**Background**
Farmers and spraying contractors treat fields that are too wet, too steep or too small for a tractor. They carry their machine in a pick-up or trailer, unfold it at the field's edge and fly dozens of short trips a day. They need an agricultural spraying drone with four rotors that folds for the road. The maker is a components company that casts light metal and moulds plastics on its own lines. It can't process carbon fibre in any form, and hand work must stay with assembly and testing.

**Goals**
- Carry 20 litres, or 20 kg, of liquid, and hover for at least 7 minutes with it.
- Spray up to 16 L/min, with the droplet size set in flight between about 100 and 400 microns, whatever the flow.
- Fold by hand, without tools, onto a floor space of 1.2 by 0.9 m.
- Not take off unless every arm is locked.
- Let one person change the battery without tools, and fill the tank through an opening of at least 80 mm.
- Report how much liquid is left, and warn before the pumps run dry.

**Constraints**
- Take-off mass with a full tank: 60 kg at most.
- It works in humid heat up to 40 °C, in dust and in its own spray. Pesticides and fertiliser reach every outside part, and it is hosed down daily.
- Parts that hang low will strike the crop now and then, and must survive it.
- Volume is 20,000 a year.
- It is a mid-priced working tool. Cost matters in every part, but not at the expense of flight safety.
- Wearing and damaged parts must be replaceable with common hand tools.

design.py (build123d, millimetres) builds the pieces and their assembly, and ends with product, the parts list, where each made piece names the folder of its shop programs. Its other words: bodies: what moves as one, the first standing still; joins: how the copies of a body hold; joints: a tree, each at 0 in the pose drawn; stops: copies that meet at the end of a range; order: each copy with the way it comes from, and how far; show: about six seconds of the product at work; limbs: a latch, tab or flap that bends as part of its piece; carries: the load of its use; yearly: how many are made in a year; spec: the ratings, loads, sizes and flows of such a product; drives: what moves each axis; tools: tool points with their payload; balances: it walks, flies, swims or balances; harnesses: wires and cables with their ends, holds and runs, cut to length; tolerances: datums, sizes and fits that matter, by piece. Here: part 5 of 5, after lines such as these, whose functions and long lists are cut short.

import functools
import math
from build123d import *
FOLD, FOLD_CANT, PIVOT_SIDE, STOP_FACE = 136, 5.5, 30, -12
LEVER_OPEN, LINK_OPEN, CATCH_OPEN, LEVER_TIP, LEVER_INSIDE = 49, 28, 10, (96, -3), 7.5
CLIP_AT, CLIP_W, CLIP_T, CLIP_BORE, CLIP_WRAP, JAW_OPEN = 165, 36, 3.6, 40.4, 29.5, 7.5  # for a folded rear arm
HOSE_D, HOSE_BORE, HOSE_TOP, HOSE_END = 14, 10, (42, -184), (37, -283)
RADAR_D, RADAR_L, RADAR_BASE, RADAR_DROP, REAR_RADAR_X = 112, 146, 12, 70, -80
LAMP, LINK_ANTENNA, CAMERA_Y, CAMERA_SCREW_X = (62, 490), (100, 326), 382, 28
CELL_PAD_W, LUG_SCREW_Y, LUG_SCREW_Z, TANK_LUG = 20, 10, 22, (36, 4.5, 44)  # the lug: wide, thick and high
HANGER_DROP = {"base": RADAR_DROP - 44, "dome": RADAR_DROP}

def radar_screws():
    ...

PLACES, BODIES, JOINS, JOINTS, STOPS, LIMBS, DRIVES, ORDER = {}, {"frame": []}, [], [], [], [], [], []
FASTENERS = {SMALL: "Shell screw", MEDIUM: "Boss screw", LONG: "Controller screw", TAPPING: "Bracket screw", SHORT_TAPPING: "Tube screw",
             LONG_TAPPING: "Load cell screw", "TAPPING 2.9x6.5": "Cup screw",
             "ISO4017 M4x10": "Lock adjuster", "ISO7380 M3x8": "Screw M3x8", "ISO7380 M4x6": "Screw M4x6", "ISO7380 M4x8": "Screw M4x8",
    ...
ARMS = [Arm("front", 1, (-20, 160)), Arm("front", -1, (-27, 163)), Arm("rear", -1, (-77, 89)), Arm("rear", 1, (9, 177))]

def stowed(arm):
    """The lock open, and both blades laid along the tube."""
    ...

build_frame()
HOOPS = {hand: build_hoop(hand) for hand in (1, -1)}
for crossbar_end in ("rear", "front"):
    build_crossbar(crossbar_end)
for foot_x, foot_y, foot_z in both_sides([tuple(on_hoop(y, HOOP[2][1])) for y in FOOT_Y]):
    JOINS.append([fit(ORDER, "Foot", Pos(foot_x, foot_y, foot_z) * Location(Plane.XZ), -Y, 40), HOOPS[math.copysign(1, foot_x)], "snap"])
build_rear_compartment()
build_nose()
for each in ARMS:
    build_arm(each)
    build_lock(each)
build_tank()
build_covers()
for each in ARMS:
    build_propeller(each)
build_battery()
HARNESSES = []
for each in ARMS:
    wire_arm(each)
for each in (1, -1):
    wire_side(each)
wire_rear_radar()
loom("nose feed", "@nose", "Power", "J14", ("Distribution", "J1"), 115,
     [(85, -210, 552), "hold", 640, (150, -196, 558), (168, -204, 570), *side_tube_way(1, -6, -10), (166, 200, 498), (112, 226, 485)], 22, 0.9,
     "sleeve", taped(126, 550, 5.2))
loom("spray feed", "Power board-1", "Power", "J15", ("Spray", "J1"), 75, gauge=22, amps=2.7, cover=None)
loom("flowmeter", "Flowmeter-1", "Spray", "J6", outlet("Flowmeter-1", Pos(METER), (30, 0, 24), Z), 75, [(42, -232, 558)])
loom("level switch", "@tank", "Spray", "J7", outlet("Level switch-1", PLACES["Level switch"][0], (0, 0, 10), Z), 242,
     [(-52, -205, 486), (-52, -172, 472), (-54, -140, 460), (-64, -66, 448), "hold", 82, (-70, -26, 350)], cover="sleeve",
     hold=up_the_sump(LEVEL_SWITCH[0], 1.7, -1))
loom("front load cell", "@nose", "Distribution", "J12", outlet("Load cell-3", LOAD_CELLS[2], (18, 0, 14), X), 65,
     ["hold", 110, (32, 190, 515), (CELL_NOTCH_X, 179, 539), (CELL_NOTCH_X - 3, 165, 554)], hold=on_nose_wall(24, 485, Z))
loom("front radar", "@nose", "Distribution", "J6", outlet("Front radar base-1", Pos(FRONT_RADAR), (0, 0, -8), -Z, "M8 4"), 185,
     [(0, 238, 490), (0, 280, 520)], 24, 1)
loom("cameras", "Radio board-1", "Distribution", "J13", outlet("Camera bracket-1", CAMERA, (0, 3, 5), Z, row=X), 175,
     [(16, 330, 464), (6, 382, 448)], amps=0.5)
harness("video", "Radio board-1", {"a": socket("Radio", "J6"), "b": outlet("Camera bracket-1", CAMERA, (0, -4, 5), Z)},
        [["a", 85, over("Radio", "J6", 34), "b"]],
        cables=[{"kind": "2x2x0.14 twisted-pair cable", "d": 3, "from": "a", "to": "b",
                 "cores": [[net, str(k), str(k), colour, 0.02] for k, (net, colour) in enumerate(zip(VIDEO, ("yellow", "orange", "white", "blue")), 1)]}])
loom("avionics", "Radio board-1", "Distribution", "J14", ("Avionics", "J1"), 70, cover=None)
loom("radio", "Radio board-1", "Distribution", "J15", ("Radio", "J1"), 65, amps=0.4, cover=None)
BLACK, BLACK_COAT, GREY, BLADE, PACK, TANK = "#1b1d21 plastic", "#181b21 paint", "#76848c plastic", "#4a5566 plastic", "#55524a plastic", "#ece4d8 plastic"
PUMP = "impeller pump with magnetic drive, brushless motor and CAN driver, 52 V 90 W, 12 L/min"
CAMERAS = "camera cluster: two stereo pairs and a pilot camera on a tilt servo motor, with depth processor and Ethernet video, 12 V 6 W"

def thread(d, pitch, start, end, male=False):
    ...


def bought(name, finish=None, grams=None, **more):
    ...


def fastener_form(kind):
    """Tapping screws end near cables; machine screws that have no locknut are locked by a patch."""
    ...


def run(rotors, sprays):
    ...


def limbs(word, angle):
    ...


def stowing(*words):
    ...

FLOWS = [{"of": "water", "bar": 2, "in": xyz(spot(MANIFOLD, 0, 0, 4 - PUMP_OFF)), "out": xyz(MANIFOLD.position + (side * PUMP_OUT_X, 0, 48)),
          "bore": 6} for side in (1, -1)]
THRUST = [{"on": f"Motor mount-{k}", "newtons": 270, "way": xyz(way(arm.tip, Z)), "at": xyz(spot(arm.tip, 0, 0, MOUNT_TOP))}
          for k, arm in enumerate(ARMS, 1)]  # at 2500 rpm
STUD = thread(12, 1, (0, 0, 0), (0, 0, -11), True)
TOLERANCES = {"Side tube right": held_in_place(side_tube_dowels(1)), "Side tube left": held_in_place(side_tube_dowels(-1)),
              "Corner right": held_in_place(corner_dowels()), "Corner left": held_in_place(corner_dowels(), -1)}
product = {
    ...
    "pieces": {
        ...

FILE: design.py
        "Green hose": bought("silicone hose 14 x 9.6, cut to length", "#4fc7a5 plastic", 8, material="silicone", tube=HOSE_D),
        "Rear radar base": bought("rear phased-array radar, 12 V 12 W", BLACK_COAT, 330,
                                  threads=[thread(4, 0.7, (0, RADAR_DROP - HANGER_DROP["base"], 0), (0, RADAR_DROP - HANGER_DROP["base"], 10))]),
        "Rear radar dome": bought("rear phased-array radar, 12 V 12 W", GREY, 270, threads=[thread(4, 0.7, (0, 0, RADAR_L), (0, 0, RADAR_L - 10))]),
        "Front radar base": bought("front phased-array radar, 12 V 12 W", BLACK_COAT, 280,
                                   threads=[thread(4, 0.7, (*p, 0), (*p, 11)) for p in radar_screws()]),
        "Front radar dome": bought("front phased-array radar, 12 V 12 W", GREY, 270),
        "Satellite antenna": bought("RTK helix antenna with M12 stud and SMA socket", GREY, 25, threads=[STUD]),
        "Link antenna": bought("2.4 and 5.8 GHz rod antenna with M12 stud and coax lead", BLACK, 14, threads=[STUD]),
        "Lamp": bought("twin LED lamp 12 V 4 W with M12 stud", BLACK_COAT, 25, threads=[STUD]),
        "Camera bracket": bought(CAMERAS, BLACK, 110, threads=[thread(3, 0.5, (x, 0, 0), (x, 0, -8)) for x in (-CAMERA_SCREW_X, CAMERA_SCREW_X)]),
        "Camera head": bought(CAMERAS, BLACK, 40),
        "Battery connector": bought("two-pole blade connector with two data pins, for board mounting, 60 V 200 A, 400 A peak", BLACK, 70),
        "Cell module": bought("lithium battery module, 14 pouch cells, 52.2 V 19 Ah, with protection board, CAN gauge, thermistors, fuse, "
                              "precharged switch, button and floating socket", "dark grey plastic", 7400),
        "Flowmeter": bought("two-channel electromagnetic flowmeter 12 V, push-in ports 10 and 8 mm", BLACK, 130),
        "Pump right": bought("right " + PUMP, BLACK, 400),
        "Impeller right": bought("right " + PUMP, "white plastic", 35),
        "Pump left": bought("left " + PUMP, BLACK, 400),
        "Impeller left": bought("left " + PUMP, "white plastic", 35),
        "Pump seal": bought("ORING 18x2", material="rubber FKM"),
        "Strainer": bought("strainer sleeve 27 x 46, 50 mesh, with a rubber end bead", "stainless steel", 8, material="rubber EPDM"),
        "Vent valve": bought("snap-in tank vent valve for a 10 mm hole, 20 L/min of air", BLACK, 3, material="rubber EPDM"),
        "Level switch": bought("float switch in a barbed grommet for a 12 mm hole, with lead", BLACK, 8, material="rubber EPDM"),
        "Load cell": bought("load cell 20 kg with amplifier, 5 V, with lead", BLACK_COAT, 45,
                            threads=[thread(5, 0.8, (x, -CELL_PAD_W / 2, LUG_SCREW_Z), (x, CELL_PAD_W / 2, LUG_SCREW_Z))
                                     for x in (-LUG_SCREW_Y, LUG_SCREW_Y)]),
        **{name: bought(kind + " stainless" + fastener_form(kind)) for kind, name in FASTENERS.items()},
        "End bolt": bought("ISO4762 M6x50 10.9 zinc flake with locking patch"),
        "Lock adjuster": bought("ISO4017 M4x10 10.9 zinc flake with locking patch"),
        "Disc nut": {"bought": "DIN1587 M5", "finish": "brass"},
    },
    "bodies": BODIES,
    "joins": JOINS,
    "joints": sorted(JOINTS, key=lambda joint: (joint["on"] != "frame", "rotor" in joint["on"])),
    "stops": STOPS,
    "limbs": LIMBS,
    "drives": DRIVES,
    "order": ORDER,
    "harnesses": HARNESSES,
    "tolerances": TOLERANCES,
    "tools": [{"on": "Tank-1", "at": [0, 50, 540], "payload_kg": 20}],
    "carries": [{"on": ["Tank-1"], "newtons": 196}],
    "balances": True,  # it flies
    "show": [
        {"move": run(360, 0) | {"camera": 45}, "seconds": 1.2},
        {"move": run(1440, 2880), "seconds": 2.5, "steady": True},
        {"move": limbs("catch", CATCH_OPEN), "seconds": 0.2},
        {"move": {arm.name + " rotor": arm.turns * 1440 + stowed(arm)[arm.name + " rotor"] for arm in ARMS} | stowing("lever") | {"camera": 0},
         "seconds": 0.7},
        {"move": stowing("blade", "link") | limbs("catch", 0) | limbs("jaw", JAW_OPEN), "seconds": 0.8},
        # one side after the other: with only both front arms folded it would tip backward on a slope of 4 degrees
        *[{"move": {f"{end} {side} arm": FOLD}, "seconds": 0.6} for side in ("right", "left") for end in ("front", "rear")],
        {"move": limbs("jaw", 0), "seconds": 0.2},  # the tubes themselves spread the jaws as they pass
    ],
    "spec": {"grams": 35000, "size": [None, None, 780], "volts": 52.2, "watts": 6500, "run_hours": 0.12, "flows": FLOWS, "loads": THRUST},
}
